We need a two-axis delta-type picking robot that packaging machine builders can hang in their own lines. It moves product across a belt and up and down, nothing more. They buy it as a module, about 120 a year, and set it against other mid-priced robots: cost counts, but a stopped line costs them more. Gripper and product together weigh 3 kg, with their centre up to 100 mm under the gripper's mounting face and 50 mm to either side. The gripper must stay level everywhere. We want 45 picks a minute over a 600 mm stroke with 50 mm up and down at each end, repeating within ±0.5 mm.

It hangs from a beam with four M12 holes on 150 x 56 mm and two 10 mm dowels 100 mm apart. The gripper's mounting face has to cover a window 800 mm wide, from 950 to 1,150 mm below the beam. Everything that swings must fit a bay 1,200 mm wide, and the whole robot must be no deeper than 650 mm, sockets included. Keep it under 45 kg so that two fitters and a small hoist can manage. Gripper plates have four M6 on 100 x 30 mm, with 9 mm centring sleeves at two opposite corners, and can be any length.

Supply is 220 V three-phase. The control cabinet is separate; its leads end in M23 power plugs and 8-pin M12 encoder plugs. The halls are dry, and machines get wiped, not hosed. The robot works behind guards, but it mustn't sag when power goes, and no screw may work loose over the belt. A fitter should be able to change a worn joint on site without sending an arm back.

# The design

**What the cycle asks of the arms**

At 45 picks a minute each way takes 0.67 s. I allow 0.35 s across, 0.1 s each for up and down, and 0.1 s to grip. Across: 4 × 0.6 / 0.35² = 20 m/s². Up: 4 × 0.05 / 0.1² = 20 m/s².

With the platform and half of the rods, about 4.8 kg moves, so the side force is 4.8 × 20 = 96 N. The load's off-centre moment is at most 3 × 20 × 0.136 + 3 × 30 × 0.05 = 12.7 N m, and something must carry it to the frame.

**Arm lengths for the window**

The shoulders lie 245 mm under the beam and the gripper face 36 mm under the platform's pivots. The window is therefore 669 to 869 mm below the shoulders. Shoulders 170 mm apart, upper arms of 375 mm and forearms of 800 mm cover it with the arms between 20° above and 68° below level. The limits are 35° and 80°.

| Choice | Taken | Alternative | Why it loses |
|---|---|---|---|
| Forearm | 800 mm | 700 mm | The far arm would need 86° at the lower corner, where the crank nears the elbow fork |
| Forearm form | two rods, 120 mm apart | one rod on ball ends | The platform could tip front to back |
| Levelling lever at the shoulder | 53 mm out, 109 mm up | 121 mm straight up | At 80° its working lever is 121 × cos 80° = 21 mm, against 71 mm |
| Lever at the platform | 52 mm out, 23 mm down | 57 mm level | With the forearm at its flattest, 28°, it keeps 27 mm, against 45 mm |
| Reduction | 20 to 1 | 40 to 1 | The rotor's inertia at the arm rises from about 0.14 to 0.58 kg m², more than the arm's own |

**Keeping the gripper level**

A stabiliser rod runs parallel to each upper arm, from a fixed post to a bell crank on the elbow axis, so the crank never turns. An outer rod parallel to the forearm carries that attitude to the platform. If one chain took the whole moment, its outer rod would carry 12.7 / 0.045 = 280 N; the rod ends are rated at 10 kN.

One chain would be enough in theory. I fit one on each side, to share load and flex. The price is an over-constrained platform. The left outer rod is shimmed until the platform is level, and the right one until its pins slide in by hand.

**The drives**

At the end of the stroke, 800 mm under the shoulders, one forearm carries 1.13 times the side force at right angles to its arm: 96 × 1.13 × 0.375 = 41 N m. Inertia adds about 14 and weight about 8, so 63 N m. The lift there asks about 70 N m of the other arm.

A 1.5 kW, 220 V servo through a 20 to 1 planetary reducer gives 4.77 × 20 × 0.9 = 86 N m rated and 257 N m peak, at 900°/s. The stroke needs about 400°/s at most. The reducer's taper rollers carry the arm.

The two bolted joints on either side of the reducer's output stage carry the full torque and hold by friction at 0.1:
- Reducer to plate, eight M5: 8 × 8 kN × 0.1 × 0.0545 m = 350 N m.
- Hub to reducer, eleven M6: 11 × 12 kN × 0.1 × 0.025 m = 330 N m.

**Arms, elbows and rods**

The upper arm is a 45 x 40 mm carbon tube, bonded and riveted into aluminium sockets. In a jam at peak torque its moment at the hub's mouth is 685 N × 0.285 m = 195 N m, which over 3,360 mm³ is 58 MPa.

The elbow ends in a fork. A steel cross shaft runs through it, with the crank on two sealed ball bearings inside and a forearm rod on each end. Two clips tie each pair of rods. The clips alone stop the pair from shearing sideways.

Every rod has a right-hand and a left-hand end on shims. The sum of the two packs sets the length, their difference the twist.

**What each piece is made from**

At 120 robots a year no mould or die pays, so everything comes from bar, block, tube or sheet.

| Pieces | Material | Process | What it asks of the shape |
|---|---|---|---|
| Base plate, top block | 6061-T6 | milled, powder coated | the plate's main seats from one side; bare mounting faces |
| Hubs, platform, clips, motor adapters | 6061-T6 | milled, anodised | open pockets, few set-ups |
| Elbow sockets | 6061-T6 | turned, then milled | round end first, fork last |
| Bell cranks | 7075-T6 | milled, anodised | bearing and bush seats in one set-up |
| Drive rings, caps, sleeves, plugs | 6061-T6 | turned | round sections; any cross holes drilled in a jig |
| Elbow shafts, spacers | 42CrMo4 | turned | main fits in one set-up |
| Posts, bushes, rear elbow flanges | stainless 303 | turned | reamed bores |
| Cover pillars | 6061-T6 | milled from square bar | tapped across both ways |
| Tray, lid, panel, lead brackets | 5052-H32 | laser cut, some bent | plain bends |
| Tubes | carbon fibre | bought, cut and drilled | plain lengths |

Motors, reducers, rod ends, bearings, shoulder screws, fans and connectors are bought.

**Motors, air and leads behind the plate**

Reducer, adapter and motor reach 299 mm behind the plate. A 38 mm fan and 23 mm of air put the back panel at 360 mm. Two fans move 185 m³/h; an estimated 640 W of loss warms that by 640 / (0.051 × 1.2 × 1,005) = 10 K. The hood's floor is closed, so nothing drops through it onto the belt.

The motors stand still, so no lead flexes. Each motor lead has a service loop and is gripped by a P-clip before its socket.

**Building it and mending it**

1. Bond and rivet arms and rods; shim the rods on a two-pin jig.
2. Dowel the plate to the top block; add rings, posts, reducers, adapters and motors.
3. Bolt on the arms, then fit cranks, shafts, rods and platform.
4. Fit pillars, wired panel, tray and lid.
5. Pin each arm level with a 6 mm gauge pin and zero its encoder.

A worn rod end unscrews alone. For an elbow bearing, the paired rods, one nut and three screws come off, and the shaft slides out forward.

**Against the brief**

- Volume, 120 a year: met; it needs jigs, but no moulds or dies.
- 3 kg: met by calculation; the cycle asks about 70 N m of a drive that peaks at 257, and the two friction joints hold 330 or more.
- Window: met at all four corners, with the arms from 20° above to 68° below level; their limits are 35° and 80°.
- Level: to be tested. The linkage keeps the platform parallel by geometry, with levers of about 45 mm or more, but shimming and load leave some tilt.
- 45 picks a minute: torque and speed suffice by calculation; to be tested with a gripper.
- ±0.5 mm: to be tested. The reducer's 3 arcmin is 0.33 mm at the elbow, but up to 0.66 mm, or ±0.33, across at the gripper, and no encoder sits on the output. Flex and play in the rod ends still have to be added.
- Width: met, 1,048 mm with the arms level, as long as the controller keeps the gripper inside the window; the arms' own limits would let the platform swing out to about 730 mm from the middle, where the bay ends at 600. The controller needs a safety-rated limit on both arms together. Depth: met, 557 mm.
- Mass: met at an estimated 40 kg; to be weighed.
- Beam, gripper and plug interfaces, 220 V: met, with M12 on 150 x 56 mm, 10 mm dowel holes 100 mm apart, M6 on 100 x 30 mm with two 9 mm seats, and M23 and 8-pin M12 sockets. Gripper plates of any length pass 2 mm under the outer rods' eyes.
- No sag: met. Each brake holds 8 × 20 = 160 N m against about 24. Stopping distance is to be tested.
- Loose screws: to be tested in running. All have lock nuts, spring washers or thread lock, but for the motors' clamp screws, which are shut inside the adapters.
- Wiping: to be tested. The rods' shim rings and the pivot washers are stainless, since bare or blackened steel could rust there. The elbow spacers are blackened steel, and the 3 mm of them that show could still rust. They need nickel plating like the shafts.
- Joint change on site: met for rod ends and elbow bearings, and at the shoulder by changing the whole reducer; a new end on any rod means checking that rod's shims again.
- Stopped lines: not shown. The life of rod ends, elbow bearings and reducers in this cycle has to be calculated.
- Cost: not costed; parts and labour must be priced against other mid-priced robots.

Weak points, still open:
- The robot is soft across its working plane: an estimated 2 mm for 30 N. The load's centre may lie 50 mm off that plane, so the sway and tilt from this have to be worked out, and the clips or rods stiffened if they spoil the ±0.5 mm.
- At the upper limit the crank rises 90 mm above the beam's face, so the beam mustn't reach forward over the arms. The machine builders have yet to be asked whether theirs do.
- The crank's wall beside its bearing is only 2.7 mm; its stress in a jam is still to be calculated.

Open points:
- Travel is limited by software alone. About 6° lies free beyond each limit, and the controller slows each axis toward its limits so that the brake can stop it there.
- Fixed stops: missed. Before release each arm needs them at both ends of its travel, so that a control fault can't drive it on into the linkage. The model doesn't have these stops yet. Plain posts won't do. At the drive's full 900°/s, or 15.7 rad/s, the rotor alone brings 0.5 × 0.14 × 15.7² = 17 J. Even if a buffer took that up over the whole 6°, or 0.105 rad, the reducer's output would carry 17 / 0.105 + 257 = 422 N m, and the hub's joint holds 330. Still to be worked out are the buffers' travel and force, with the arm's and the load's energy added, and the strength of the arm and of the stops' seats. The limits can be drawn in to make room, as the window needs only 20° above and 68° below level.

design.py (build123d, millimetres) builds the pieces and their assembly, and ends with product, the parts list, where each made piece names the folder of its shop programs. Its other words: bodies: what moves as one, the first standing still; joins: how the copies of a body hold; joints: a tree, each at 0 in the pose drawn; loops: pins that close a linkage; couples: gears, screws, belts and cables; cables: drawn only; order: each copy with the way it comes from, and how far; show: about six seconds of the product at work; stands: false if it is held, hung or bolted down; mounted: what a wall, door or bench holds; yearly: how many are made in a year; spec: the ratings, loads, sizes and flows of such a product; drives: what moves each axis; tools: tool points with their payload; tolerances: datums, sizes and fits that matter, by piece. Part 1 of 3:

FILE: design.py
"""Two-axis parallel picker: two geared servo drives swing carbon arms, and two parallelogram chains keep the platform level."""

import math

from build123d import *


# Linkage. The arms swing in the plane y = 0; pairs of sizes are (outward, up).
SHOULDER_X = 85
UPPER_ARM = 375
FOREARM = 800
DROOP = 3  # upper arms below the horizontal
SWING = (-35, 80)  # the controller's limits, below the horizontal
LEVER = (53, 109)  # from the shoulder to the post, and from the elbow to the crank's top pin
EAR = (52, -23)  # from the elbow to the crank's lower pin, and from the platform's pivot to its ear
PIVOT_X = 17  # platform pivots from the middle
PAIR_Y = 60  # paired rods before and behind the arm
CLIP_AT = (0.29, 0.71)  # along the forearm

# Threads and fits
PITCH = {3: 0.5, 4: 0.7, 5: 0.8, 6: 1, 8: 1.25, 12: 1.75}
CLEARANCE = {3: 3.4, 4: 4.5, 5: 5.5, 6: 6.6, 8: 9, 12: 13.5}
LEAD = 0.5  # lead-in chamfer
SLIP = 0.04  # comes off a spigot
LOCATE = 0.02  # comes off one that sets the linkage's geometry
BOND = 0.2  # glue gap, on the diameter
JIG_GAP = 0.5  # under the end of a bonded tube, so that the bonding jig sets its place
RIVET_HOLE = 3.3

# Pivots: every rod end's ball sits on the ground shoulder of an ISO 7379 screw, and that in a reamed hole
PIVOT_D, PIVOT_L, PIVOT_TIP, PIVOT_NECK = 8, 25, 11, 2.6
PIVOT_SEAT, PIVOT_THREAD = 12.5, 24.5  # depths of the H7 seat and of the M6 behind it, in posts and elbow shafts
PIVOT_LEAD = 0.3
REAM = 0.2  # left in a hole for the reamer
BUSH_D, BUSH_L, BUSH_PRESS = 11, 8.5, 0.03  # one is pressed into the rear cheek of a fork, one slides in the front cheek
BUSH_COLLAR_D, BUSH_RELIEF = 13, (0.9, 0.2)  # of the pressed one; width and depth of the groove beside its collar
BUSH_BORE = PIVOT_D + 0.02  # F7; it closes by up to 0.01 when pressed

# Mastering: a gauge pin goes up through the drive ring into a slot of the hub when the arm is level, and the arm is let down onto it, always on the same flank
MASTER_D, MASTER_Y, MASTER_DEPTH = 6, 60, 7
MASTER_SLOT = (2, MASTER_D + SLIP)  # extra length, which takes up 1 each way of what plate, ring, reducer and hub add up along the axis; width

# Base plate
PLATE_Y = 80  # its front face
PLATE_W, PLATE_H, PLATE_R = 360, 270, 17
PLATE_T = 20
PLATE_TOP = 170  # above the shoulders
PLATE_MID = PLATE_TOP - PLATE_H / 2
PLATE_EDGE = 1
CORNER_PITCH = (330, 240)
CORNER_CBORE = (11, 6)  # diameter, depth
CORNERS = [(i * CORNER_PITCH[0] / 2, PLATE_MID + j * CORNER_PITCH[1] / 2) for i in (-1, 1) for j in (-1, 1)]
HANGERS = [(i * 77.5, PLATE_TOP - down) for i in (-1, 1) for down in (15, 61)]
BLOCK_DOWELS = [(i * 68, PLATE_TOP - 38) for i in (-1, 1)]
DOWEL_D, DOWEL_DEPTH, BLOCK_DOWEL_DEPTH = 8, 10, 12
DOWEL_SLOT = 2  # extra length of a slot that only stops turning
POSTS = [(i * (SHOULDER_X + LEVER[0]), LEVER[1]) for i in (-1, 1)]
POST_D, POST_SEAT, POST_NOSE = 20, 3, (12, 5)  # the nose bears on the ball: diameter, length
POST_FLATS = (17, 16)  # across, long
POST_THREAD = 16  # M8 in its foot
RING_D, RING_H, RING_SEAT, RING_BORE = 110, 37, 2, 84
RING_BEVEL = (7, 6)  # across, high
RING_RELIEF = (92, 8)  # room for the reducer's nose
RING_PCD, RING_CBORE, RING_THREAD = 101, (8, 6), 10
RING_DOWEL_D, RING_DOWEL_ANGLE, RING_DOWEL_DEPTH, RING_SLOT_DEPTH = 4, 45, 7, 5.5  # clocks the mastering hole

# Top block
BLOCK_W, BLOCK_ABOVE = 185, 75
BLOCK_H, BLOCK_T = 150, 90
BLOCK_MID = PLATE_TOP + BLOCK_ABOVE - BLOCK_H / 2
BLOCK_GRIP, BLOCK_CBORE = 41, 20
BLOCK_POCKET = (112, 56, 62, 10)  # wide, high, deep, corner
BLOCK_POCKET_Y = -39
MOUNT_PITCH, MOUNT_THREAD = (150, 56), 24  # four M12 to the beam
MOUNT_DOWELS = (100, 10, 15)  # pitch, diameter, depth

# Planetary reducer, size 90; its output face has the 50 circle of ISO 9409-1, with eleven M6 and a dowel
# Its flange sits on the plate's bare back: eight M5 at 8 kN hold 350 N m at a friction of 0.1, against 257 at the drive's peak.
GEAR_PILOT, GEAR_FLANGE, GEAR_BODY, GEAR_PCD = 90, (118, 7), 95, 109
GEAR_NOSE, GEAR_FACE, GEAR_LENGTH = 23, 30, 83  # from its mounting face
GEAR_TAIL, GEAR_TAIL_PCD = (54, 3), 70
GEAR_THREAD = 11  # in the plate
OUTPUT_D, OUTPUT_PCD, OUTPUT_DOWEL = 63, 50, 6
BOLT_ANGLES = [22.5 + 45 * k for k in range(8)]
OUTPUT_ANGLES = [15 + 30 * k for k in range(12)]  # the first takes the dowel
MODULE, RING_TEETH = 1, 72
FAST_SUN, FAST_PLANET, SLOW_SUN, SLOW_PLANET = 18, 27, 24, 24
FAST_STAGE, SLOW_STAGE = (55.5, 12), (30.5, 18)  # where the teeth begin, face width
FAST_ORBIT, SLOW_ORBIT = MODULE * (FAST_SUN + FAST_PLANET) / 2, MODULE * (SLOW_SUN + SLOW_PLANET) / 2
PLANET_ANGLES = (0, 120, 240)
PLANET_PIN, PLANET_BORE = 10, 14
FAST_RATIO, SLOW_RATIO = 1 + RING_TEETH / FAST_SUN, 1 + RING_TEETH / SLOW_SUN
RATIO = FAST_RATIO * SLOW_RATIO
TAPERS = (-15, 6)  # the two output bearings, 32911
CLAMP_X, CLAMP_Z = 15, 99  # the screw of the clamp hub

# Motor adapter and 100 mm servo motor
ADAPTER_L, ADAPTER_FLOOR, ADAPTER_ROOM, ADAPTER_CORNER = 34, 9, 84, 5
ADAPTER_THREAD = 18
ADAPTER_RECESS = 4.6  # motor pilot and squeezed O-ring
ADAPTER_GROOVE = (84, 2.7, 1.55)  # for the O-ring on the reducer: mean diameter, width, depth
SEALING_RING = (12, 15.5, 1.5)  # under the access plug
MOTOR_SQUARE, MOTOR_FLANGE, MOTOR_PILOT, MOTOR_PCD = 100, 10, (95, 3), 115
MOTOR_SHAFT = (19, 45)
MOTOR_FRAME, MOTOR_SHIELD, MOTOR_LENGTH = 140, 152, 182
STACK = (28, 70)  # laminations: from, long
ROTOR_D, STATOR_BORE, STATOR_D = 48, 49, 92
POWER_AT, ENCODER_AT = (54, 122), (44, 167)  # sockets on the motor: foot above the axis, behind the flange
POWER_PLUG, ENCODER_PLUG = (23, 34, 30), (17, 28, 24)  # thread, height of the bend, reach of the outlet
MOTOR_TORQUE, MOTOR_PEAK, MOTOR_RPM, EFFICIENCY = 4.77, 14.3, 3000, 0.9

# Upper arm
HUB_D, HUB_FRONT, HUB_BLEND = 82, 35, 6
HUB_SEAT = PLATE_Y + PLATE_T - GEAR_FACE  # the reducer's output face
HUB_SKIRT, HUB_FLOOR, HUB_ROOM = 4, 14, 63
HUB_WASHER = (11, 1.6)  # hardened, and captive on its screw
HUB_REACH, HUB_TUBE = 90, 37  # mouth of its socket, and where the tube ends
HUB_DOWEL_DEPTH = 10  # blind, so that the dowel is captive
SOCKET_D = 55
CAP_T, CAP_SCREW_X = 3, 18
CAP_SPIGOT, CAP_PILOT, CAP_CBORE = 5, HUB_ROOM - 0.2, (7.5, 4.2)
TUBE_D = 45
TUBE_BORE = 40
TUBE_RIVETS = (20, 40)  # from each end of the tube
RIVET_ANGLES = (0, 90, 180, 270)
PLUG_L, PLUG_BORE = 48, 36
ELBOW_L, ELBOW_TUBE = 104, 52  # mouth of its socket, and where the tube ends, from the elbow axis
ELBOW_TAPER = (27, 48)  # from square to round
FORK, FORK_BAR = 42, 60  # across the cheeks, and across their corners
FORK_GAP, FORK_DEPTH, FORK_BORE = 29, 44, 22
FLANGE_D, FLANGE_T, FLANGE_PCD = 40, 4, 31
FLANGE_ANGLES = (60, 180, 300)  # from the direction of the shoulder
STUB_D, STUB_ROOT = 14, 1.5
ABUTMENT_D, SPACER_L = 18, 21  # the shaft's shoulder and the spacer, which clamp the inner rings of the crank's bearings
SHAFT_NUT = (14, 21, 7)  # M14 x 1: thread, across, high
SHAFT_PITCH, SHAFT_TAIL_D = 1, 12.5  # the nut passes over the tail
JOURNAL_END, THREAD_END = -24, -37  # behind the middle of the fork
TUBE_L = UPPER_ARM - HUB_TUBE - ELBOW_TUBE

# Bell crank
CRANK_T, CRANK_HUB_R, CRANK_BOSS_R = 28, 20, 10
CRANK_HUB_T = 22  # leaves the edge of DIN 472 between the circlip's groove and the lead-in
CRANK_WAIST = (23.5, 80, 107)  # radius, direction of its centre from the lower pin, angle at which it meets the knee
CRANK_KNEE_R = 9
CRANK_INSIDE, CRANK_INSIDE_R = (27, 47), 12
# With one arm at the end of its overrun above and the other below, the outer rod lies nearly level under the hub; two round-ended flutes clear it there.
FLUTE_SLOPE = 7  # of their axis, which runs inward and down from the lower pin
FLUTES = ((25, 45), (18.5, 31))  # for the sleeve and for the rod end: diameter, and from the pin to the centre of the round end
CRANK_RECESS = ((-12, 60), (25, 4), (11, -42))  # wedge round the hub
CRANK_RECESS_R = 23
CRANK_SLOTS = (57, -6)  # the forks end here, above and below the elbow axis
CRANK_SLOT_FLOOR = 24  # of the lower fork
CRANK_BEARING = (15, 28, 7)  # 6902-2RS C3
CRANK_SEAT = CRANK_BEARING[1] - 0.01  # the middle of M7, which takes at most 0.010 of the bearing's 0.011 to 0.025 of play
CRANK_SHOULDER = 24.5
CIRCLIP_GROOVE = (29.4, 1.3)  # DIN 472

# Rods
BALL_D, BALL_W, EYE_D, EYE_W, ROD_END_L, SHANK_D = 15.88, 12, 22, 9, 36, 12.5  # ISO 12240-4, series K, female M8
SHANK_HEX, SHANK_THREAD = (14, 5), 16
SLOT_W = 14.5  # of a fork
BUSH_COLLAR_T = (SLOT_W - BALL_W) / 2  # sets the ball in the middle of the fork
SHIM = (8.06, 14, 1)  # DIN 988, between a rod end and its sleeve; a pack of 0.4 to 1.6 in steps of 0.05, drawn as one ring
ROD_D, STABILISER_D = 16, 14
ROD_WALL = 1.5
SLEEVE_START = ROD_END_L + SHIM[2]  # from the eye
SLEEVE_WALL, SLEEVE_L, SLEEVE_RIVET = 3.5, 49, 39
SLEEVE_NOSE = (15, 6, 8)  # diameter, length of the taper, radius behind it
SLEEVE_FLOOR, STUD_L, STUD_IN = 17, 30, 15
ROD_PLUG_L, ROD_PLUG_WALL = 32, 1.4  # takes the rivet's bulb off the carbon
ROD_START, ROD_RIVET = SLEEVE_START + SLEEVE_FLOOR, SLEEVE_RIVET - SLEEVE_FLOOR
CLIP_W, CLIP_H, CLIP_NOSE, CLIP_R, CLIP_GAP = 30, 11, 10, 10, 7.5  # half its thickness; its ends beyond the rods, their radius and the gap between their lips
CLIP_SLIT = 0.6  # between the halves
CLIP_POCKET, CLIP_ROOF = (82, 26, 5), 2
CLIP_SCREWS = [(i * 47, j * 8.5) for i in (-1, 1) for j in (-1, 1)]
CLIP_CBORE = (6, 5)
WASHER_T = 1.6

# Platform, from the middle between its pivots
DECK_TOP, DECK_UNDER, FOOT_Z, RIB_Z = 12, -9, -31, -28
RIB_Y = 24  # beyond this the underside stands back from the feet
DECK_X, DECK_Y = 30, 49  # the flat top and the flat front
TIP_X, TIP_Y, TIP_Z = 83, 16, -16
OPENING_D, TOOL_PCD = 48, 66
CROSS_SLOT = (68, 29, 41)  # long, from, to
ARCH_W, ARCH_R = 106, 30
UNDER_POCKET = (80, 54, 6)
EAR_X, EAR_SLOT_X, EAR_NOTCH_R = PIVOT_X + EAR[0], 46, 9.5
PADS, PAD_Z = (118, 44), -36  # the gripper's face, 2 under the eyes of the outer rods
FOOT_HOLES, FOOT_THREAD = [(i * 50, j * 15) for i in (-1, 1) for j in (-1, 1)], 14  # M6 for the gripper
FOOT_SEATS, FOOT_SEAT = FOOT_HOLES[::3], (9, 2)  # H7, for the gripper's two centring sleeves
PIVOT_BOSS_D = 14

# Motor cover
PILLAR_W, PILLAR_L, PILLAR_THREAD = 16, 360, 15
HOOD_T, HOOD_R, LID_T = 1.2, 1.2, 1.5
HOOD_GAP, FLOOR_GAP, HOOD_HOLE = 0.5, 1.5, 6  # at the sheets' edges; under the lower pillars; for M5
HOOD_L = PILLAR_L - 2 * HOOD_GAP
TRAY_SCREWS, LID_SCREWS = (55, 305), (35, 325)  # behind the plate
# Two fans blow 185 m3/h (half their free flow) along the motors and out at the sides: the 640 W lost at rated power warm it by 10 K.
# The floor is closed, so that nothing drops on the line.
FAN_X, FAN_W, FAN_T, FAN_FLANGE, FAN_PITCH, FAN_BORE, FAN_HUB = 75, 120, 38, 5, 105, 115.6, 54
FAN_STRUT, FAN_WIRE = 4.5, 1.6
FAN_SOCKET, FAN_NOSE, FAN_GRIP = (10, 8, 16), (7, 5, 8), 9  # the fan's socket and the plug's nose: wide, high, long; how far the plug stands out
FAN_POLES, FAN_KEY, FAN_PLAY = 2.5, 1.2, 0.1  # pitch of the contacts; the corner that keys the plug
FAN_LATCH, FAN_CATCH, FAN_BARB = (5, 1.2, 4), 6, 0.6  # the plug's arm: wide, thick, from its root to the socket's mouth; from there to the catch
GRILLE_SLOT, GRILLE_PITCH, GRILLE_SLOTS = 4, 7, 15  # too narrow for a fingertip, to ISO 13857
VENT = (70, 5)
VENT_COLUMNS, VENT_PITCH, SIDE_VENTS = (55, 140), 14, 14
LID_NOTCH = (BLOCK_W + 2, BLOCK_T + 1)
PANEL_T, PANEL_INSET, PANEL_R = 3, 4, 6
POWER_BEND, ENCODER_BEND = 45, 25  # radius of the leads' service loops
POWER_RUN = (SHOULDER_X + POWER_PLUG[2] + POWER_BEND, POWER_AT[0] + POWER_PLUG[1] - 2 * POWER_BEND)  # out, up: where the lead runs back through its clip
ENCODER_RUN = (SHOULDER_X - ENCODER_PLUG[2] - ENCODER_BEND, ENCODER_AT[0] + ENCODER_PLUG[1] + 2 * ENCODER_BEND)
POWER_PORT, ENCODER_PORT = (156, 6, 20), (ENCODER_RUN[0], 130, 16)  # out, up, diameter
POWER_FLANGE, POWER_PCD = (28, 3), 32  # square, thick; four M3
ENCODER_FLAT = 7.2  # from its axis; keeps the socket from turning
PORT_PLAY, PORT_TAIL = 0.15, 19  # round a socket in its hole; from its flange to where the wires leave
EARTH_X, EARTH_Z, STUD_HOLE = 100, 85, CLEARANCE[5]  # three screws through the panel, and one in the middle of the plate
TRAY_STUD, LID_STUD = 285, 140  # behind the plate
TAG_T, TAG_REACH, TAG_AXIS, SPRING_T = 1.7, 15.75, 2.4, 1.2
BLADE_W, BLADE_T, BLADE_GRIP = 6.3, 0.8, 8  # flat quick connector to IEC 61210, for the earth wires of tray and lid
BLADE_X, BLADE_H = 10, 12  # the blade stands up beside its stud
RECEPTACLE_L, RECEPTACLE_T, RECEPTACLE_BITE = 19, 0.4, 0.2  # the blade springs its jaws open this far

# Each motor lead, and the plate's earth wire, is gripped by a rubber-lined P-clip on a bracket of the back panel, so that its contacts carry no weight
BRACKET_W, BRACKET_T, BRACKET_R, BRACKET_CORNER = 30, 3, 4, 3
BRACKET_ARM, BRACKET_FOOT = 80, 30
BRACKET_PITCH, ARM_HOLES, BRACKET_BOLTS = 15, 72, 21  # of both pairs of holes; from the panel; under the arm's top
POWER_CLIP, ENCODER_CLIP, EARTH_CLIP = 10, 7, 4
P_CLIPS = {POWER_CLIP: (13, 5.3, 285), ENCODER_CLIP: (12, 4.3, 278), EARTH_CLIP: (11, 3.2, 268)}  # from the lead to the screw; the rubber's straight, and its angle
P_BAND, P_LINER, P_LEGS = (12, 0.8), (14.4, 1.5), 1.8  # wide, thick; height of both legs

SIDES = {"left": -1, "right": 1}
ELBOW_X = SHOULDER_X + UPPER_ARM * math.cos(math.radians(DROOP))
PLATFORM_Z = -PAD_Z
ELBOW_Z = PLATFORM_Z + math.sqrt(FOREARM**2 - (ELBOW_X - PIVOT_X) ** 2)
SHOULDER_Z = ELBOW_Z + UPPER_ARM * math.sin(math.radians(DROOP))
PLATE_BACK = PLATE_Y + PLATE_T

UP, DOWN = (Align.CENTER, Align.CENTER, Align.MIN), (Align.CENTER, Align.CENTER, Align.MAX)
FLIP = Rot(0, 180, 0)


def polar(radius, angles):
    return [(radius * math.cos(math.radians(a)), radius * math.sin(math.radians(a))) for a in angles]


def half_section(*corners, plane=Plane.XZ):
    """The section of a turned piece, from its (radius, height) corners."""
    with BuildSketch(plane) as section:
        with BuildLine():
            Polyline(*corners, close=True)
        make_face()
    return section.sketch


def bore(diameter, depth):
    """A flat-bottomed hole down from each present location."""
    Cylinder(diameter / 2, depth, align=DOWN, mode=Mode.SUBTRACT)


def seat(diameter, depth, lead_in=LEAD):
    """A bore with a lead-in."""
    bore(diameter, depth)
    Cone(diameter / 2, diameter / 2 + lead_in, lead_in, align=DOWN, mode=Mode.SUBTRACT)


def tapped(size, depth):
    """A blind thread, with three pitches of core hole under it."""
    bore(size, depth)
    bore(round(size - PITCH[size], 1), depth + 3 * PITCH[size])


def pin_seat(diameter, depth, lead_in=LEAD):
    """A reamed blind hole, which ends in the drill's point."""
    seat(diameter, depth, lead_in)
    radius = (diameter - REAM) / 2
    with Locations((0, 0, -depth)):
        Cone(0, radius, radius / math.tan(math.radians(59)), align=DOWN, mode=Mode.SUBTRACT)


def pivot_seat():
    """For a shoulder screw, whose shoulder ends short of the floor, so that its head clamps the ball."""
    seat(PIVOT_D, PIVOT_SEAT, PIVOT_LEAD)
    bore(PIVOT_D - REAM, PIVOT_SEAT + 0.5)
    tapped(6, PIVOT_THREAD)


def on_face(height, spots, under=False):
    """Locations on a face that looks up, or down, at that height."""
    return Locations(*[Pos(x, y, height) * (FLIP if under else Pos()) for x, y in spots])


def rivet_places(axis, diameter, stations, angles):
    return [axis * Rot(0, 0, a) * Pos(diameter / 2, 0, s) * Rot(0, 90, 0) for s in stations for a in angles]


def rivet_holes(diameter, stations, angles, axis=Pos()):
    # Drilled in each piece here; the maker lines them up for bonding, and runs the drill through all layers again once the glue has cured
    with Locations(*rivet_places(axis, diameter, stations, angles)):
        bore(RIVET_HOLE, diameter / 2 - RIVET_HOLE)


ALONG_X = Location(Plane((0, 0, 0), x_dir=(0, 0, 1), z_dir=(1, 0, 0)))  # lays a round piece along a link, its x toward the front
SHOULDERS = [(s * SHOULDER_X, 0) for s in SIDES.values()]
GEAR_BOLTS = polar(GEAR_PCD / 2, BOLT_ANGLES)
RING_BOLTS = polar(RING_PCD / 2, (0, 90, 180, 270))
RING_DOWEL = polar(RING_PCD / 2, [RING_DOWEL_ANGLE])
TAIL_BOLTS = polar(GEAR_TAIL_PCD / 2, (45, 135, 225, 315))
MOTOR_BOLTS = polar(MOTOR_PCD / 2, (45, 135, 225, 315))
HUB_DOWEL, *HUB_BOLTS = polar(OUTPUT_PCD / 2, OUTPUT_ANGLES)
CAP_SCREWS = polar(CAP_SCREW_X, (0, 180))
FLANGE_BOLTS = polar(FLANGE_PCD / 2, FLANGE_ANGLES)
TOOL_BOLTS = polar(TOOL_PCD / 2, (45, 135, 225, 315))
BLOCK_BOLTS = [(x, y - BLOCK_MID) for x, y in HANGERS]
BLOCK_PINS = [(x, y - BLOCK_MID) for x, y in BLOCK_DOWELS]
RING_MASTER = Pos(0, -RING_D / 2, PLATE_Y + RING_SEAT - MASTER_Y) * Rot(90, 0, 0)
HUB_MASTERS = [Pos(0, s * HUB_D / 2, -MASTER_Y) * Rot(-90 * s, 0, 0) for s in SIDES.values()]  # one for each side that the hub may go on


def round_shoulders(spots):
    return [(sx + x, y) for sx, _ in SHOULDERS for x, y in spots]


# ---------------------------------------------------------------- base


def make_base_plate():
    """Origin between the shoulders, on the front face. The back is left unpainted: reducers, block and post screws bear on metal."""
    with BuildPart() as plate:
        with BuildSketch():
            with Locations((0, PLATE_MID)):
                RectangleRounded(PLATE_W, PLATE_H, PLATE_R)
        extrude(amount=-PLATE_T)
        chamfer(plate.edges().group_by(Axis.Z)[-1], PLATE_EDGE)
        with on_face(0, SHOULDERS):
            seat(RING_D, RING_SEAT)
        with BuildSketch(Plane.XY.offset(-RING_SEAT)), Locations(*round_shoulders(RING_DOWEL)):
            SlotCenterToCenter(DOWEL_SLOT, RING_DOWEL_D, rotation=RING_DOWEL_ANGLE)
        extrude(amount=-RING_SLOT_DEPTH, mode=Mode.SUBTRACT)
        with on_face(0, POSTS):
            seat(POST_D, POST_SEAT)
            bore(CLEARANCE[8], PLATE_T)
        with on_face(0, CORNERS):
            bore(*CORNER_CBORE)
            bore(CLEARANCE[6], PLATE_T)
        with on_face(0, HANGERS):
            bore(12, PLATE_T)  # M12
        with on_face(-PLATE_T, SHOULDERS, under=True):
            seat(GEAR_PILOT, PLATE_T)
        with on_face(-PLATE_T, [*round_shoulders(GEAR_BOLTS), (0, EARTH_Z)], under=True):
            tapped(5, GEAR_THREAD)
        with on_face(-PLATE_T, round_shoulders(RING_BOLTS), under=True):
            bore(*RING_CBORE)
            bore(CLEARANCE[4], PLATE_T)
        with on_face(-PLATE_T, BLOCK_DOWELS, under=True):
            seat(DOWEL_D, DOWEL_DEPTH)
    return plate.part


def make_top_block():
    """Origin in the middle of the front face."""
    wide, high, deep, corner = BLOCK_POCKET
    with BuildPart() as block:
        Box(BLOCK_W, BLOCK_H, BLOCK_T, align=DOWN)
        with BuildSketch(Plane.XY.offset(-BLOCK_T)):
            with Locations((0, BLOCK_POCKET_Y)):
                RectangleRounded(wide, high, corner)
        extrude(amount=deep, mode=Mode.SUBTRACT)
        with on_face(-BLOCK_T, BLOCK_BOLTS, under=True):
            bore(BLOCK_CBORE, BLOCK_T - BLOCK_GRIP)
            bore(CLEARANCE[12], BLOCK_T)
        with on_face(0, BLOCK_PINS[:1]):
            seat(DOWEL_D, BLOCK_DOWEL_DEPTH)
        with BuildSketch(), Locations(BLOCK_PINS[1]):
            SlotCenterToCenter(DOWEL_SLOT, DOWEL_D)
        extrude(amount=-BLOCK_DOWEL_DEPTH, mode=Mode.SUBTRACT)
        with Locations(Pos(0, BLOCK_H / 2, -BLOCK_T / 2) * Rot(-90, 0, 0)):
            with GridLocations(*MOUNT_PITCH, 2, 2):
                tapped(12, MOUNT_THREAD)
            with GridLocations(MOUNT_DOWELS[0], 0, 2, 1):
                seat(*MOUNT_DOWELS[1:])
    return block.part


def make_drive_ring():
    outer, inner, relief = (RING_D - SLIP) / 2, RING_BORE / 2, RING_RELIEF[0] / 2
    with BuildPart() as ring:
        revolve(half_section((relief, 0), (outer - LEAD, 0), (outer, LEAD), (outer, RING_H - RING_BEVEL[1]), (outer - RING_BEVEL[0], RING_H),
                             (inner + LEAD, RING_H), (inner, RING_H - LEAD), (inner, RING_RELIEF[1]), (relief, RING_RELIEF[1])), Axis.Z)
        with on_face(0, RING_BOLTS, under=True):
            tapped(4, RING_THREAD)
        with on_face(0, RING_DOWEL, under=True):
            pin_seat(RING_DOWEL_D, RING_DOWEL_DEPTH, PIVOT_LEAD)
        with Locations(RING_MASTER):
            seat(MASTER_D, RING_D / 4)
    return ring.part


POST_L = PLATE_Y + POST_SEAT - BALL_W / 2


def make_stabiliser_post():
    radius, (across, long) = (POST_D - LOCATE) / 2, POST_FLATS
    with BuildPart() as post:
        revolve(half_section((0, 0), (radius - LEAD, 0), (radius, LEAD), (radius, POST_L - POST_NOSE[1]),
                             (POST_NOSE[0] / 2, POST_L), (0, POST_L)), Axis.Z)
        with Locations(*[(0, s * (across + POST_D) / 2, POST_L) for s in (-1, 1)]):
            Box(POST_D, POST_D, long, align=DOWN, mode=Mode.SUBTRACT)
        with Locations(FLIP):
            tapped(8, POST_THREAD)
        with Locations((0, 0, POST_L)):
            pivot_seat()
    return post.part


ACCESS = Pos(CLAMP_X, MOTOR_SQUARE / 2, CLAMP_Z - GEAR_LENGTH) * Rot(-90, 0, 0)  # in the adapter, over the clamp screw


def make_motor_adapter():
    with BuildPart() as adapter:
        Box(MOTOR_SQUARE, MOTOR_SQUARE, ADAPTER_L, align=UP)
        fillet(adapter.edges().filter_by(Axis.Z), ADAPTER_CORNER)
        with Locations((0, 0, ADAPTER_L)):
            seat(MOTOR_PILOT[0], ADAPTER_RECESS)
            bore(ADAPTER_ROOM, ADAPTER_L - ADAPTER_FLOOR)
        with Locations(FLIP):
            seat(GEAR_TAIL[0], ADAPTER_FLOOR)
        with on_face(ADAPTER_FLOOR, TAIL_BOLTS):
            bore(CLEARANCE[6], ADAPTER_FLOOR)
        with on_face(ADAPTER_L, MOTOR_BOLTS):
            tapped(8, ADAPTER_THREAD)
        with Locations(ACCESS):
            bore(12, 20)  # M12 x 1.5
        mean, wide, deep = ADAPTER_GROOVE
        with BuildSketch():
            Circle((mean + wide) / 2)
            Circle((mean - wide) / 2, mode=Mode.SUBTRACT)
        extrude(amount=deep, mode=Mode.SUBTRACT)
    return adapter.part


# ---------------------------------------------------------------- upper arm


def make_shoulder_hub():
    """Origin where the arm meets the shoulder axis; the arm runs along x."""
    rear = -HUB_SEAT - HUB_SKIRT
    with BuildPart() as hub:
        with Locations(Pos(0, 0, rear) * Rot(0, 0, 180)):
            Cylinder(HUB_D / 2, HUB_FRONT - rear, align=UP)
        with Locations(ALONG_X):
            Cylinder(SOCKET_D / 2, HUB_REACH, align=UP)
        fillet(hub.edges(Select.NEW).filter_by(GeomType.BSPLINE), HUB_BLEND)
        with Locations((0, 0, HUB_FRONT)):
            seat(HUB_ROOM, HUB_FRONT + HUB_SEAT - HUB_FLOOR)
        with Locations(Pos(0, 0, rear) * FLIP):
            seat(OUTPUT_D, HUB_SKIRT)
        with on_face(-HUB_SEAT, HUB_BOLTS, under=True):
            bore(CLEARANCE[6], HUB_FLOOR)
        with BuildSketch(Plane.XY.offset(-HUB_SEAT)), Locations(HUB_DOWEL):
            SlotCenterToCenter(DOWEL_SLOT, OUTPUT_DOWEL, rotation=OUTPUT_ANGLES[0])
        extrude(amount=HUB_DOWEL_DEPTH, mode=Mode.SUBTRACT)
        with on_face(-HUB_SEAT, CAP_SCREWS, under=True):
            bore(4, HUB_FLOOR)  # M4
        for wider, depth, taper in ((0, MASTER_DEPTH, 0), (2 * LEAD, LEAD, 45)):  # the slots, and their lead-ins
            with BuildSketch(*HUB_MASTERS):
                SlotCenterToCenter(MASTER_SLOT[0], MASTER_SLOT[1] + wider, rotation=90)
            extrude(amount=-depth, taper=taper, mode=Mode.SUBTRACT)
        with Locations(ALONG_X * Pos(0, 0, HUB_REACH)):
            seat(TUBE_D + BOND, HUB_REACH - HUB_TUBE + JIG_GAP)
        rivet_holes(SOCKET_D, [HUB_TUBE + s for s in TUBE_RIVETS], RIVET_ANGLES, ALONG_X)
    return hub.part


def make_hub_cap():
    outer, spigot = HUB_D / 2, CAP_PILOT / 2
    with BuildPart() as cap:
        revolve(half_section((0, -CAP_SPIGOT), (spigot - LEAD, -CAP_SPIGOT), (spigot, LEAD - CAP_SPIGOT), (spigot, 0), (outer, 0),
                             (outer, CAP_T - LEAD), (outer - LEAD, CAP_T), (0, CAP_T)), Axis.Z)
        with on_face(CAP_T, CAP_SCREWS):
            bore(*CAP_CBORE)
            bore(CLEARANCE[4], CAP_T + CAP_SPIGOT)
    return cap.part


def make_tube_plug():
    outer, inner = (TUBE_BORE - BOND) / 2, PLUG_BORE / 2
    with BuildPart() as plug:
        revolve(half_section((inner, 0), (outer, 0), (outer, PLUG_L - LEAD), (outer - LEAD, PLUG_L), (inner, PLUG_L)), Axis.Z)
        rivet_holes(TUBE_BORE, TUBE_RIVETS, RIVET_ANGLES)
    return plug.part


def fork_outline(round_end):
    """The socket seen square to its length: cheeks, then a slope that runs out of the round."""
    (square, round_), half = ELBOW_TAPER, FORK / 2
    run_out = (round_ + (round_ - square), SOCKET_D - half)
    with BuildSketch() as outline:
        with BuildLine():
            side = [(0, half), (square, half), run_out, (ELBOW_L, run_out[1])]
            Polyline(*side, *[(x, -y) for x, y in reversed(side)])
            if round_end:
                ThreePointArc((0, half), (-half, 0), (0, -half))
            else:
                Polyline((0, half), (-FORK, half), (-FORK, -half), (0, -half))
        make_face()
    return outline.sketch


def make_elbow_socket():
    """Origin on the elbow axis, which is z; the tube comes from +x."""
    square, round_ = ELBOW_TAPER
    with BuildPart() as socket:
        revolve(half_section((-FORK / 2, 0), (-FORK / 2, FORK_BAR / 2), (square, FORK_BAR / 2), (round_, SOCKET_D / 2), (ELBOW_L - LEAD, SOCKET_D / 2),
                             (ELBOW_L, SOCKET_D / 2 - LEAD), (ELBOW_L, 0), plane=Plane.XY), Axis.X)
        extrude(fork_outline(True), FORK_BAR, both=True, mode=Mode.INTERSECT)
        extrude(Plane.XZ * fork_outline(False), FORK_BAR, both=True, mode=Mode.INTERSECT)
        with Locations((FORK_DEPTH, 0, 0)):
            Box(ELBOW_L, FORK_BAR, FORK_GAP, align=(Align.MAX, Align.CENTER, Align.CENTER), mode=Mode.SUBTRACT)
        with Locations(Pos(0, 0, FORK / 2), Pos(0, 0, -FORK / 2) * FLIP):
            seat(FORK_BORE, FORK / 2)
        with on_face(FORK / 2, FLANGE_BOLTS):
            bore(4, FORK)  # M4 in both cheeks
        with Locations(ALONG_X * Pos(0, 0, ELBOW_L)):
            seat(TUBE_D + BOND, ELBOW_L - ELBOW_TUBE + JIG_GAP)
        rivet_holes(SOCKET_D, [ELBOW_TUBE + s for s in TUBE_RIVETS], RIVET_ANGLES, ALONG_X)
    return socket.part


# To change a bearing, the paired rods, the nut and the three front screws come off; the shaft then slides out forward, the spacer backward, and the crank leaves its fork.
JOURNAL_D = CRANK_BEARING[0] - LOCATE  # inner rings and spacer slide on, greased; at 15 N m, with medium thread lock, the nut clamps them with about 5 kN
STUB_END = PAIR_Y - BALL_W / 2
FLANGE_FACE = FORK / 2 + FLANGE_T
PILOT_END = FORK_GAP / 2 + LEAD  # of both flanges, just inside their cheeks


def make_elbow_shaft():
    """Origin between the crank's bearings; the flange sits on the front cheek. Tempered bar: a jam at peak torque bends it with about 270 MPa, at the thread."""
    stub, journal, pilot, rim, width = STUB_D / 2, JOURNAL_D / 2, (FORK_BORE - LOCATE) / 2, FLANGE_D / 2, CRANK_BEARING[2]
    tail, screw, abutment = SHAFT_TAIL_D / 2, SHAFT_NUT[0] / 2, ABUTMENT_D / 2
    with BuildPart() as shaft:
        revolve(half_section((0, -STUB_END), (tail - LEAD, -STUB_END), (tail, LEAD - STUB_END), (tail, THREAD_END - (screw - tail)), (screw, THREAD_END),
                             (screw, JOURNAL_END - LEAD), (journal, JOURNAL_END), (journal, width), (abutment, width), (abutment, PILOT_END),
                             (pilot - LEAD, PILOT_END), (pilot, PILOT_END + LEAD), (pilot, FORK / 2), (rim, FORK / 2), (rim, FLANGE_FACE - LEAD), (rim - LEAD, FLANGE_FACE),
                             (stub, FLANGE_FACE), (stub, STUB_END - LEAD), (stub - LEAD, STUB_END), (0, STUB_END)), Axis.Z)
        fillet(shaft.edges().filter_by(GeomType.CIRCLE).filter_by_position(Axis.Z, FLANGE_FACE, FLANGE_FACE).sort_by(SortBy.RADIUS)[0], STUB_ROOT)
        with on_face(FLANGE_FACE, FLANGE_BOLTS):
            bore(CLEARANCE[4], FLANGE_T)
        with Locations(Pos(0, 0, STUB_END), Pos(0, 0, -STUB_END) * FLIP):
            pivot_seat()
    return shaft.part


def make_elbow_spacer():
    """Hands the nut's force to the inner rings; it floats in the rear flange, so that the fork isn't drawn shut."""
    with BuildPart() as spacer:
        Cylinder((ABUTMENT_D - LOCATE) / 2, SPACER_L, align=UP)
        Cylinder(CRANK_BEARING[0] / 2, SPACER_L, align=UP, mode=Mode.SUBTRACT)
        chamfer(spacer.edges().filter_by(GeomType.CIRCLE), PIVOT_LEAD)
    return spacer.part


def make_elbow_flange():
    """Carries the spacer, and so the shaft, in the rear cheek."""
    inner, pilot, rim = ABUTMENT_D / 2, (FORK_BORE - LOCATE) / 2, FLANGE_D / 2
    with BuildPart() as flange:
        revolve(half_section((inner, PILOT_END + LEAD), (inner + LEAD, PILOT_END), (pilot - LEAD, PILOT_END), (pilot, PILOT_END + LEAD), (pilot, FORK / 2), (rim, FORK / 2),
                             (rim, FLANGE_FACE - LEAD), (rim - LEAD, FLANGE_FACE), (inner, FLANGE_FACE)), Axis.Z)
        with on_face(FLANGE_FACE, FLANGE_BOLTS):
            bore(CLEARANCE[4], FLANGE_T)
    return flange.part


# ---------------------------------------------------------------- cranks, rods and platform


def tangent(point, centre, radius, hand):
    """Where a line from the point touches the circle."""
    dx, dy = point[0] - centre[0], point[1] - centre[1]
    angle = math.atan2(dy, dx) + hand * math.acos(radius / math.hypot(dx, dy))
    return centre[0] + radius * math.cos(angle), centre[1] + radius * math.sin(angle)


def crank_outline():
    waist_r, way, end = CRANK_WAIST
    out = lambda centre, radius, angle: tuple(c + d for c, d in zip(centre, polar(radius, [angle])[0]))
    belly = math.degrees(math.atan2(EAR[1], EAR[0]) - math.acos((CRANK_HUB_R - CRANK_BOSS_R) / math.hypot(*EAR)))
    waist = out(EAR, CRANK_BOSS_R + waist_r, way)
    knee, neck = out(waist, waist_r, end), tangent(CRANK_INSIDE, (0, 0), CRANK_HUB_R, 1)
    tip = [tangent(knee, LEVER, CRANK_BOSS_R, 1), out(LEVER, CRANK_BOSS_R, 90), tangent(CRANK_INSIDE, LEVER, CRANK_BOSS_R, -1)]
    hub = [neck, (-CRANK_HUB_R, 0), out((0, 0), CRANK_HUB_R, belly)]
    ear = [out(EAR, CRANK_BOSS_R, angle) for angle in (belly, 0, way)]
    with BuildSketch() as outline:
        with BuildLine():
            for arc in (hub, ear, (ear[-1], out(waist, waist_r, 180), knee), tip):
                ThreePointArc(*arc)
            Line(hub[-1], ear[0])
            Line(knee, tip[0])
            Polyline(tip[-1], CRANK_INSIDE, neck)
        make_face()
        for corner, radius in ((knee, CRANK_KNEE_R), (CRANK_INSIDE, CRANK_INSIDE_R)):
            fillet(outline.vertices().sort_by_distance((*corner, 0))[0], radius)
    return outline.sketch


def crank_recess():
    (_, high), apex, (_, low) = CRANK_RECESS
    with BuildSketch() as recess:
        with BuildLine():
            Polyline(*reversed(CRANK_RECESS), (-2 * CRANK_HUB_R, high), (-2 * CRANK_HUB_R, low), close=True)
        make_face()
        fillet(recess.vertices().sort_by_distance((*apex, 0))[0], CRANK_RECESS_R)
    return recess.sketch


def make_bell_crank():
    """Origin on the elbow axis, in the middle of its thickness."""
    width = CRANK_BEARING[2]
    with BuildPart() as crank:
        extrude(crank_outline(), CRANK_T / 2, both=True)
        for way in (1, -1):
            extrude(Pos(0, 0, way * CRANK_HUB_T / 2) * crank_recess(), CRANK_T, dir=(0, 0, way), mode=Mode.SUBTRACT)
        for end, way, floor in ((CRANK_SLOTS[0], 1, 0), (CRANK_SLOTS[1], -1, CRANK_SLOT_FLOOR)):
            with BuildSketch(Plane.YZ.offset(floor)):
                with Locations((end + way * LEVER[1] / 2, 0)):
                    SlotOverall(LEVER[1], SLOT_W)
            extrude(amount=2 * LEVER[0], mode=Mode.SUBTRACT)
        for diameter, start in FLUTES:
            with BuildSketch(Pos(*EAR) * Rot(0, 0, FLUTE_SLOPE)):
                SlotCenterPoint((-EAR[0] - CRANK_HUB_R, 0), (-start, 0), diameter)
                split(bisect_by=Plane.XZ)
            revolve(axis=Axis(EAR, *polar(1, [FLUTE_SLOPE])), mode=Mode.SUBTRACT)
        with Locations((0, 0, CRANK_HUB_T / 2)):
            seat(CRANK_SEAT, CRANK_HUB_T / 2 + width)
            bore(CRANK_SHOULDER, CRANK_HUB_T)
        with Locations((0, 0, width)):
            Cylinder(CIRCLIP_GROOVE[0] / 2, CIRCLIP_GROOVE[1], align=UP, mode=Mode.SUBTRACT)
        for way in (1, -1):
            with on_face(way * CRANK_T / 2, (LEVER, EAR), under=way < 0):
                seat(BUSH_D, CRANK_T / 2)
    return crank.part


def make_fork_bush():
    """Origin on the face that meets the ball. It goes in through the slot; a mandrel through the front cheek presses it into the rear one, which lies on an anvil, up to its collar."""
    inner, outer, collar, (wide, deep) = BUSH_BORE / 2, (BUSH_D + BUSH_PRESS) / 2, BUSH_COLLAR_D / 2, BUSH_RELIEF
    with BuildPart() as bush:
        revolve(half_section((inner + PIVOT_LEAD, 0), (collar, 0), (collar, BUSH_COLLAR_T), (outer - deep, BUSH_COLLAR_T), (outer - deep, BUSH_COLLAR_T + wide),
                             (outer, BUSH_COLLAR_T + wide), (outer, BUSH_L - 2 * PIVOT_LEAD), (outer - PIVOT_LEAD, BUSH_L), (inner + PIVOT_LEAD, BUSH_L),
                             (inner, BUSH_L - PIVOT_LEAD), (inner, PIVOT_LEAD)), Axis.Z)
    return bush.part


def make_sliding_bush():
    """A greased slip fit: pin and nut clamp it, the ball and the pressed bush into one column, and no clamping force goes through the cheeks."""
    with BuildPart() as bush:
        Cylinder((BUSH_D - LOCATE) / 2, BUSH_L, align=UP)
        Cylinder(BUSH_BORE / 2, BUSH_L, align=UP, mode=Mode.SUBTRACT)
        chamfer(bush.edges().filter_by(GeomType.CIRCLE), PIVOT_LEAD)
    return bush.part


def make_rod_sleeve(tube=ROD_D):
    """Origin on the nose, which bears on the rod end's shim."""
    outer, (nose, taper, blend) = tube / 2 + SLEEVE_WALL, SLEEVE_NOSE
    with BuildPart() as sleeve:
        with BuildSketch(Plane.XZ) as section:
            with BuildLine():
                Polyline((0, 0), (nose / 2, 0), (outer, taper), (outer, SLEEVE_L - LEAD), (outer - LEAD, SLEEVE_L), (0, SLEEVE_L), close=True)
            make_face()
            fillet(section.vertices().sort_by_distance((outer, taper, 0))[0], blend)
        revolve(axis=Axis.Z)
        with Locations((0, 0, SLEEVE_L)):
            seat(tube + BOND, SLEEVE_L - SLEEVE_FLOOR + JIG_GAP)
            bore(8, SLEEVE_L)  # M8
        rivet_holes(2 * outer, [SLEEVE_RIVET], [0])
    return sleeve.part


def make_stabiliser_sleeve():
    return make_rod_sleeve(STABILISER_D)


def make_rod_plug(tube=ROD_D):
    """Origin on the end that lies flush with the tube's."""
    outer = (tube - BOND) / 2 - ROD_WALL
    with BuildPart() as plug:
        revolve(half_section((outer - ROD_PLUG_WALL, 0), (outer, 0), (outer, ROD_PLUG_L - LEAD), (outer - LEAD, ROD_PLUG_L), (outer - ROD_PLUG_WALL, ROD_PLUG_L)), Axis.Z)
        with Locations(*rivet_places(Pos(), 2 * outer, [ROD_RIVET], [0])):
            bore(RIVET_HOLE, outer)
    return plug.part


def make_stabiliser_plug():
    return make_rod_plug(STABILISER_D)


def bent_strip(thickness, radius, *path):
    """The section of bent sheet: the path is its inside face, and it turns left."""
    with BuildSketch() as section:
        with BuildLine() as line:
            FilletPolyline(*path, radius=radius)
            offset(amount=thickness, side=Side.RIGHT)
        make_face()
    return section.sketch


def clip_half():
    """Origin between the rods, which run along y; a seat for each, and lips that curl round them."""
    with BuildPart() as half:
        with BuildSketch(Plane.XZ):
            RectangleRounded(2 * (PAIR_Y + CLIP_NOSE), 2 * CLIP_H, CLIP_R)
            with GridLocations(2 * PAIR_Y, 0, 2, 1):
                Circle(ROD_D / 2, mode=Mode.SUBTRACT)
            with GridLocations(2 * (PAIR_Y + CLIP_NOSE), 0, 2, 1):
                Rectangle(2 * CLIP_NOSE, CLIP_GAP, mode=Mode.SUBTRACT)
        extrude(amount=CLIP_W / 2, both=True)
        split(bisect_by=Plane.XY.offset(CLIP_SLIT / 2))
        with BuildSketch():
            RectangleRounded(*CLIP_POCKET)
        extrude(amount=CLIP_H - CLIP_ROOF, mode=Mode.SUBTRACT)
    return half.part


def make_clip_strap():
    with BuildPart() as strap:
        add(clip_half())
        with on_face(CLIP_H, CLIP_SCREWS):
            bore(*CLIP_CBORE)
            bore(CLEARANCE[3], CLIP_H)
    return strap.part


def make_clip_counter_strap():
    with BuildPart() as strap:
        add(clip_half())
        with on_face(CLIP_H, CLIP_SCREWS):
            bore(3, CLIP_H)  # M3
    return strap.part


PLATFORM_PLAN = [(DECK_X, DECK_Y), (-DECK_X, DECK_Y), (-TIP_X, TIP_Y), (-TIP_X, -TIP_Y), (-DECK_X, -DECK_Y), (DECK_X, -DECK_Y), (TIP_X, -TIP_Y), (TIP_X, TIP_Y)]
PLATFORM_FRONT = [(DECK_X, DECK_TOP), (-DECK_X, DECK_TOP), (-TIP_X, TIP_Z), (-TIP_X, FOOT_Z), (TIP_X, FOOT_Z), (TIP_X, TIP_Z)]
SLOPE = math.degrees(math.atan2(DECK_TOP - TIP_Z, TIP_X - DECK_X))


def platform_arch():
    with BuildSketch() as arch:
        with Locations((0, DECK_UNDER - ARCH_W / 2)):
            RectangleRounded(ARCH_W, ARCH_W, ARCH_R)
    return arch.sketch


def ear_notches():
    """Room for the heads and nuts of the ear pins, open downward and outward."""
    with BuildSketch() as notches:
        for way in (-1, 1):
            with BuildLine():
                Polyline(*[(way * (EAR_X + x), EAR[1] + z) for x, z in ((0, 0), *polar(40, (-90, -SLOPE)))], close=True)
            make_face()
        offset(amount=EAR_NOTCH_R)
    return notches.sketch


def make_platform():
    """Origin in the middle between the pivots of the paired rods."""
    long, near, far = CROSS_SLOT
    with BuildPart() as platform:
        with BuildSketch(Plane.XY.offset(FOOT_Z)):
            Polygon(*PLATFORM_PLAN, align=None)
        extrude(amount=DECK_TOP - FOOT_Z)
        with BuildSketch(Plane.XZ):
            Polygon(*PLATFORM_FRONT, align=None)
        extrude(amount=DECK_Y, both=True, mode=Mode.INTERSECT)
        for way in (-1, 1):
            extrude(Plane.XZ.offset(way * near) * platform_arch(), DECK_Y, dir=(0, -way, 0), mode=Mode.SUBTRACT)
            extrude(Plane.XZ.offset(way * CRANK_T / 2) * ear_notches(), DECK_Y, dir=(0, -way, 0), mode=Mode.SUBTRACT)
        with Locations((0, 0, FOOT_Z)):
            Box(*PADS, FOOT_Z - PAD_Z, align=DOWN)
        with BuildSketch(Plane.XY.offset(DECK_UNDER)):
            RectangleRounded(*UNDER_POCKET)
        extrude(amount=FOOT_Z, mode=Mode.SUBTRACT)
        with BuildSketch(Plane.XY.offset(RIB_Z)):
            with GridLocations(0, 2 * RIB_Y + DECK_Y, 1, 2):
                RectangleRounded(ARCH_W - 2, DECK_Y, UNDER_POCKET[2])
        extrude(amount=FOOT_Z, mode=Mode.SUBTRACT)
        with BuildSketch():
            with GridLocations(0, near + far, 1, 2):
                SlotOverall(long, far - near)
            with GridLocations(2 * EAR_SLOT_X + TIP_X, 0, 2, 1):
                SlotOverall(TIP_X, SLOT_W)
        extrude(amount=-PAD_Z, both=True, mode=Mode.SUBTRACT)
        with Locations((0, 0, DECK_TOP)):
            seat(OPENING_D, DECK_TOP - DECK_UNDER)
        with on_face(DECK_TOP, TOOL_BOLTS):
            bore(5, DECK_TOP - DECK_UNDER)  # M5
        with on_face(PAD_Z, FOOT_HOLES, under=True):
            tapped(6, FOOT_THREAD)
        with on_face(PAD_Z, FOOT_SEATS, under=True):
            seat(*FOOT_SEAT, PIVOT_LEAD)
        for face in (Plane.XZ, -Plane.XZ):
            with Locations(face.offset(STUB_END)), GridLocations(2 * PIVOT_X, 0, 2, 1):
                Cylinder(PIVOT_BOSS_D / 2, STUB_END - DECK_Y, align=DOWN)
                seat(PIVOT_D, STUB_END - far, PIVOT_LEAD)
        with Locations(*[Pos(x, way * CRANK_T / 2, EAR[1]) * Rot(-90 * way, 0, 0) for x in (-EAR_X, EAR_X) for way in (-1, 1)]):
            seat(BUSH_D, CRANK_T / 2)
    return platform.part

# ---------------------------------------------------------------- motor cover; z runs back from the plate

HOOD_X, HOOD_TOP, HOOD_FLOOR = CORNERS[-1][0] + PILLAR_W / 2, CORNERS[-1][1] + PILLAR_W / 2, CORNERS[0][1] - PILLAR_W / 2 - FLOOR_GAP  # inside faces
TRAY_HOLES = [(y, z) for _, y in CORNERS[:2] for z in TRAY_SCREWS]
LID_HOLES = [(x, z) for x, _ in CORNERS[::2] for z in LID_SCREWS]
SIDE_VENT_ROWS = [PLATE_MID + VENT_PITCH * (k - (SIDE_VENTS - 1) / 2) for k in range(SIDE_VENTS)]
FANS = [(-s * FAN_X, 0) for s in SIDES.values()]
FAN_BOLTS = [(i * FAN_PITCH / 2, j * FAN_PITCH / 2) for i in (-1, 1) for j in (-1, 1)]
GRILLE_COLUMNS = [GRILLE_PITCH * (k - GRILLE_SLOTS // 2) for k in range(GRILLE_SLOTS)]
POWER_BOLTS = polar(POWER_PCD / 2, (45, 135, 225, 315))
EARTH_STUDS = [(x, EARTH_Z) for x in (-EARTH_X, EARTH_X, 0)]


def clip_axis(size):
    """Height of the lead over the face that its P-clip lies on."""
    return size / 2 + P_LINER[1] + P_BAND[1]


# Middle of the arm's top, for the two power leads and the two encoder leads; each clip takes its bracket's inner hole.
BRACKETS = [(s * (out + way * P_CLIPS[size][0] + BRACKET_PITCH / 2), up - clip_axis(size))
            for (out, up), size, way in ((POWER_RUN, POWER_CLIP, -1), (ENCODER_RUN, ENCODER_CLIP, 1)) for s in SIDES.values()]
BRACKET_HOLES = [(x + way * BRACKET_PITCH / 2, top - BRACKET_BOLTS) for x, top in BRACKETS for way in (-1, 1)]


def make_cover_pillar():
    """Origin in its middle; tapped through both ways, so that it fits any corner."""
    half = PILLAR_L / 2
    with BuildPart() as pillar:
        Box(PILLAR_W, PILLAR_W, PILLAR_L)
        with Locations(Pos(0, 0, half), FLIP * Pos(0, 0, half)):
            tapped(6, PILLAR_THREAD)
        with Locations(*[Pos(PILLAR_W / 2, 0, z - half) * Rot(0, 90, 0) for z in TRAY_SCREWS], *[Pos(0, PILLAR_W / 2, z - half) * Rot(-90, 0, 0) for z in LID_SCREWS]):
            bore(5, PILLAR_W)  # M5
    return pillar.part


def make_hood_tray():
    rim = HOOD_TOP - HOOD_GAP
    with BuildPart() as tray:
        extrude(Pos(0, 0, HOOD_GAP) * bent_strip(HOOD_T, HOOD_R, (-HOOD_X, rim), (-HOOD_X, HOOD_FLOOR), (HOOD_X, HOOD_FLOOR), (HOOD_X, rim)), HOOD_L, dir=(0, 0, 1))
        with BuildSketch(Plane.YZ):
            with Locations(*[(y, z) for y in SIDE_VENT_ROWS for z in VENT_COLUMNS]):
                SlotOverall(*VENT, rotation=90)
            with Locations(*TRAY_HOLES):
                Circle(HOOD_HOLE / 2)
        extrude(amount=PLATE_W, both=True, mode=Mode.SUBTRACT)
        with BuildSketch(Plane.XZ):
            with Locations((0, TRAY_STUD)):
                Circle(STUD_HOLE / 2)
        extrude(amount=PLATE_H, mode=Mode.SUBTRACT)
    return tray.part


def lid_outline():
    with BuildSketch() as outline:
        with Locations((0, PILLAR_L / 2)):
            RectangleRounded(2 * HOOD_X, HOOD_L, LID_T)
        RectangleRounded(LID_NOTCH[0], 2 * LID_NOTCH[1], 1, mode=Mode.SUBTRACT)
        with Locations(*LID_HOLES):
            Circle(HOOD_HOLE / 2, mode=Mode.SUBTRACT)
        with Locations((0, LID_STUD)):
            Circle(STUD_HOLE / 2, mode=Mode.SUBTRACT)
    return outline.sketch


def make_hood_lid():
    """Flat; y runs back from the plate."""
    with BuildPart() as lid:
        extrude(lid_outline(), LID_T)
    return lid.part


def flatted_hole(radius, flat):
    with BuildSketch() as hole:
        Circle(radius)
        split(bisect_by=Plane.XZ.offset(flat), keep=Keep.BOTTOM)
    return hole.sketch


def panel_outline():
    with BuildSketch() as outline:
        with Locations((0, PLATE_MID)):
            RectangleRounded(PLATE_W - 2 * PANEL_INSET, PLATE_H - 2 * PANEL_INSET, PANEL_R)
        with Locations(*FANS):
            for x in GRILLE_COLUMNS:  # two slots in each, with a bar between them
                high = math.sqrt((FAN_BORE / 2) ** 2 - x**2)
                with Locations((x, high / 2 + 1), (x, -high / 2 - 1)):
                    SlotOverall(high - 2, GRILLE_SLOT, rotation=90, mode=Mode.SUBTRACT)
            with Locations(*FAN_BOLTS):
                Circle(CLEARANCE[4] / 2, mode=Mode.SUBTRACT)
        with Locations(*CORNERS):
            Circle(CLEARANCE[6] / 2, mode=Mode.SUBTRACT)
        with Locations(*[(s * POWER_PORT[0], POWER_PORT[1]) for s in SIDES.values()]):
            Circle(POWER_PORT[2] / 2 + PORT_PLAY, mode=Mode.SUBTRACT)
            with Locations(*POWER_BOLTS):
                Circle(CLEARANCE[3] / 2, mode=Mode.SUBTRACT)
        with Locations(*[(s * ENCODER_PORT[0], ENCODER_PORT[1]) for s in SIDES.values()]):
            add(flatted_hole(ENCODER_PORT[2] / 2 + PORT_PLAY, ENCODER_FLAT + PORT_PLAY), mode=Mode.SUBTRACT)
        with Locations(*EARTH_STUDS):
            Circle(STUD_HOLE / 2, mode=Mode.SUBTRACT)
        with Locations(*BRACKET_HOLES):
            Circle(CLEARANCE[5] / 2, mode=Mode.SUBTRACT)
    return outline.sketch


def make_back_panel():
    with BuildPart() as panel:
        extrude(panel_outline(), PANEL_T)
    return panel.part


def make_lead_bracket():
    """Origin where the arm's top meets the panel; the arm reaches forward, the foot down."""
    with BuildPart() as bracket:
        extrude(Plane.YZ * bent_strip(BRACKET_T, BRACKET_R, (-BRACKET_T, -BRACKET_FOOT), (-BRACKET_T, -BRACKET_T), (-BRACKET_ARM, -BRACKET_T)), BRACKET_W / 2, both=True)
        fillet(bracket.edges().filter_by(Axis.Z).group_by(Axis.Y)[0] + bracket.edges().filter_by(Axis.Y).group_by(Axis.Z)[0], BRACKET_CORNER)
        with Locations(Pos(0, -ARM_HOLES), Pos(0, 0, -BRACKET_BOLTS) * Rot(-90, 0, 0)), GridLocations(BRACKET_PITCH, 0, 2, 1):
            bore(CLEARANCE[5], BRACKET_T)
    return bracket.part


# ---------------------------------------------------------------- bought: tubes, rod ends, fasteners


def make_carbon_tube(outside, inside, length, rivets, angles):
    with BuildPart() as tube:
        Cylinder(outside / 2, length, align=UP)
        Cylinder(inside / 2, length, align=UP, mode=Mode.SUBTRACT)
        rivet_holes(outside, [*rivets, *[length - s for s in rivets]], angles)
    return tube.part


def make_upper_tube():
    return make_carbon_tube(TUBE_D, TUBE_BORE, TUBE_L, TUBE_RIVETS, RIVET_ANGLES)


def make_forearm_tube():
    return make_carbon_tube(ROD_D, ROD_D - 2 * ROD_WALL, FOREARM - 2 * ROD_START, [ROD_RIVET], [0])


def make_stabiliser_tube():
    return make_carbon_tube(STABILISER_D, STABILISER_D - 2 * ROD_WALL, UPPER_ARM - 2 * ROD_START, [ROD_RIVET], [0])


def make_rod_end():
    """The ball's bore runs along y, the shank down along z."""
    with BuildPart() as body:
        Cylinder(EYE_D / 2, EYE_W, rotation=(90, 0, 0))
        fillet(body.edges().filter_by(GeomType.CIRCLE), 0.15 * EYE_W)
        with Locations((0, 0, -ROD_END_L)):
            Cylinder(SHANK_D / 2, ROD_END_L - (BALL_D + EYE_D) / 4, align=UP)
        with BuildSketch(Plane.XY.offset(-ROD_END_L)):
            RegularPolygon(SHANK_HEX[0] / 2, 6, major_radius=False)
        extrude(amount=SHANK_HEX[1])
        with Locations(Pos(0, 0, -ROD_END_L) * FLIP):
            bore(8, SHANK_THREAD)  # M8
        with Locations((0, -EYE_W / 2, 0), (0, EYE_W / 2, 0)):
            Cylinder(0.35 * BALL_D + 0.15 * EYE_D, 0.1 * EYE_W, rotation=(90, 0, 0), mode=Mode.SUBTRACT)
        Sphere(BALL_D / 2 + 0.03, mode=Mode.SUBTRACT)
    return body.part


def make_rod_end_ball():
    with BuildPart() as ball:
        Sphere(BALL_D / 2)
        Box(BALL_D, BALL_W, BALL_D, mode=Mode.INTERSECT)
        Cylinder(4, BALL_W, rotation=(90, 0, 0), mode=Mode.SUBTRACT)
    return ball.part


def make_blind_rivet(grip):
    """As set, with the broken mandrel in it."""
    with BuildPart() as rivet:
        revolve(half_section((0, 0.2), (1, 0.2), (1, 1.3), (2.2, 1), (3.35, 0.45), (3.35, 0), (1.6, 0), (1.6, -grip), (2.3, -grip - 0.5), (2.3, -grip - 1.6),
                             (1.5, -grip - 3.2), (0, -grip - 4)), Axis.Z)
    return rivet.part


def hex_socket(height, across, depth):
    with BuildSketch(Plane.XY.offset(height)) as socket:
        RegularPolygon(across / 2, 6, major_radius=False)
    extrude(socket.sketch, -depth, mode=Mode.SUBTRACT)


def screw_shank(size, length):
    return (0, -length), (0.4 * size, -length), (size / 2, 0.1 * size - length)


def make_cap_screw(size, length):
    head, key = {3: (5.5, 2.5), 4: (7, 3), 5: (8.5, 4), 6: (10, 5), 8: (13, 6), 12: (18, 10)}[size]
    with BuildPart() as screw:
        revolve(half_section(*screw_shank(size, length), (size / 2, 0), (head / 2, 0), (head / 2, 0.9 * size), (0.45 * head, size), (0, size)), Axis.Z)
        hex_socket(size, key, 0.55 * size)
    return screw.part


def make_button_screw(size, length):
    head, height, key = {4: (7.6, 2.2, 2.5), 5: (9.5, 2.75, 3), 6: (10.5, 3.3, 4)}[size]
    with BuildPart() as screw:
        with BuildSketch(Plane.XZ):
            with BuildLine():
                Polyline((0.65 * key, height), (0, height), *screw_shank(size, length), (size / 2, 0), (head / 2, 0), (head / 2, 0.15 * height))
                RadiusArc((head / 2, 0.15 * height), (0.65 * key, height), -0.55 * head)
            make_face()
        revolve(axis=Axis.Z)
        hex_socket(height, key, 0.6 * height)
    return screw.part
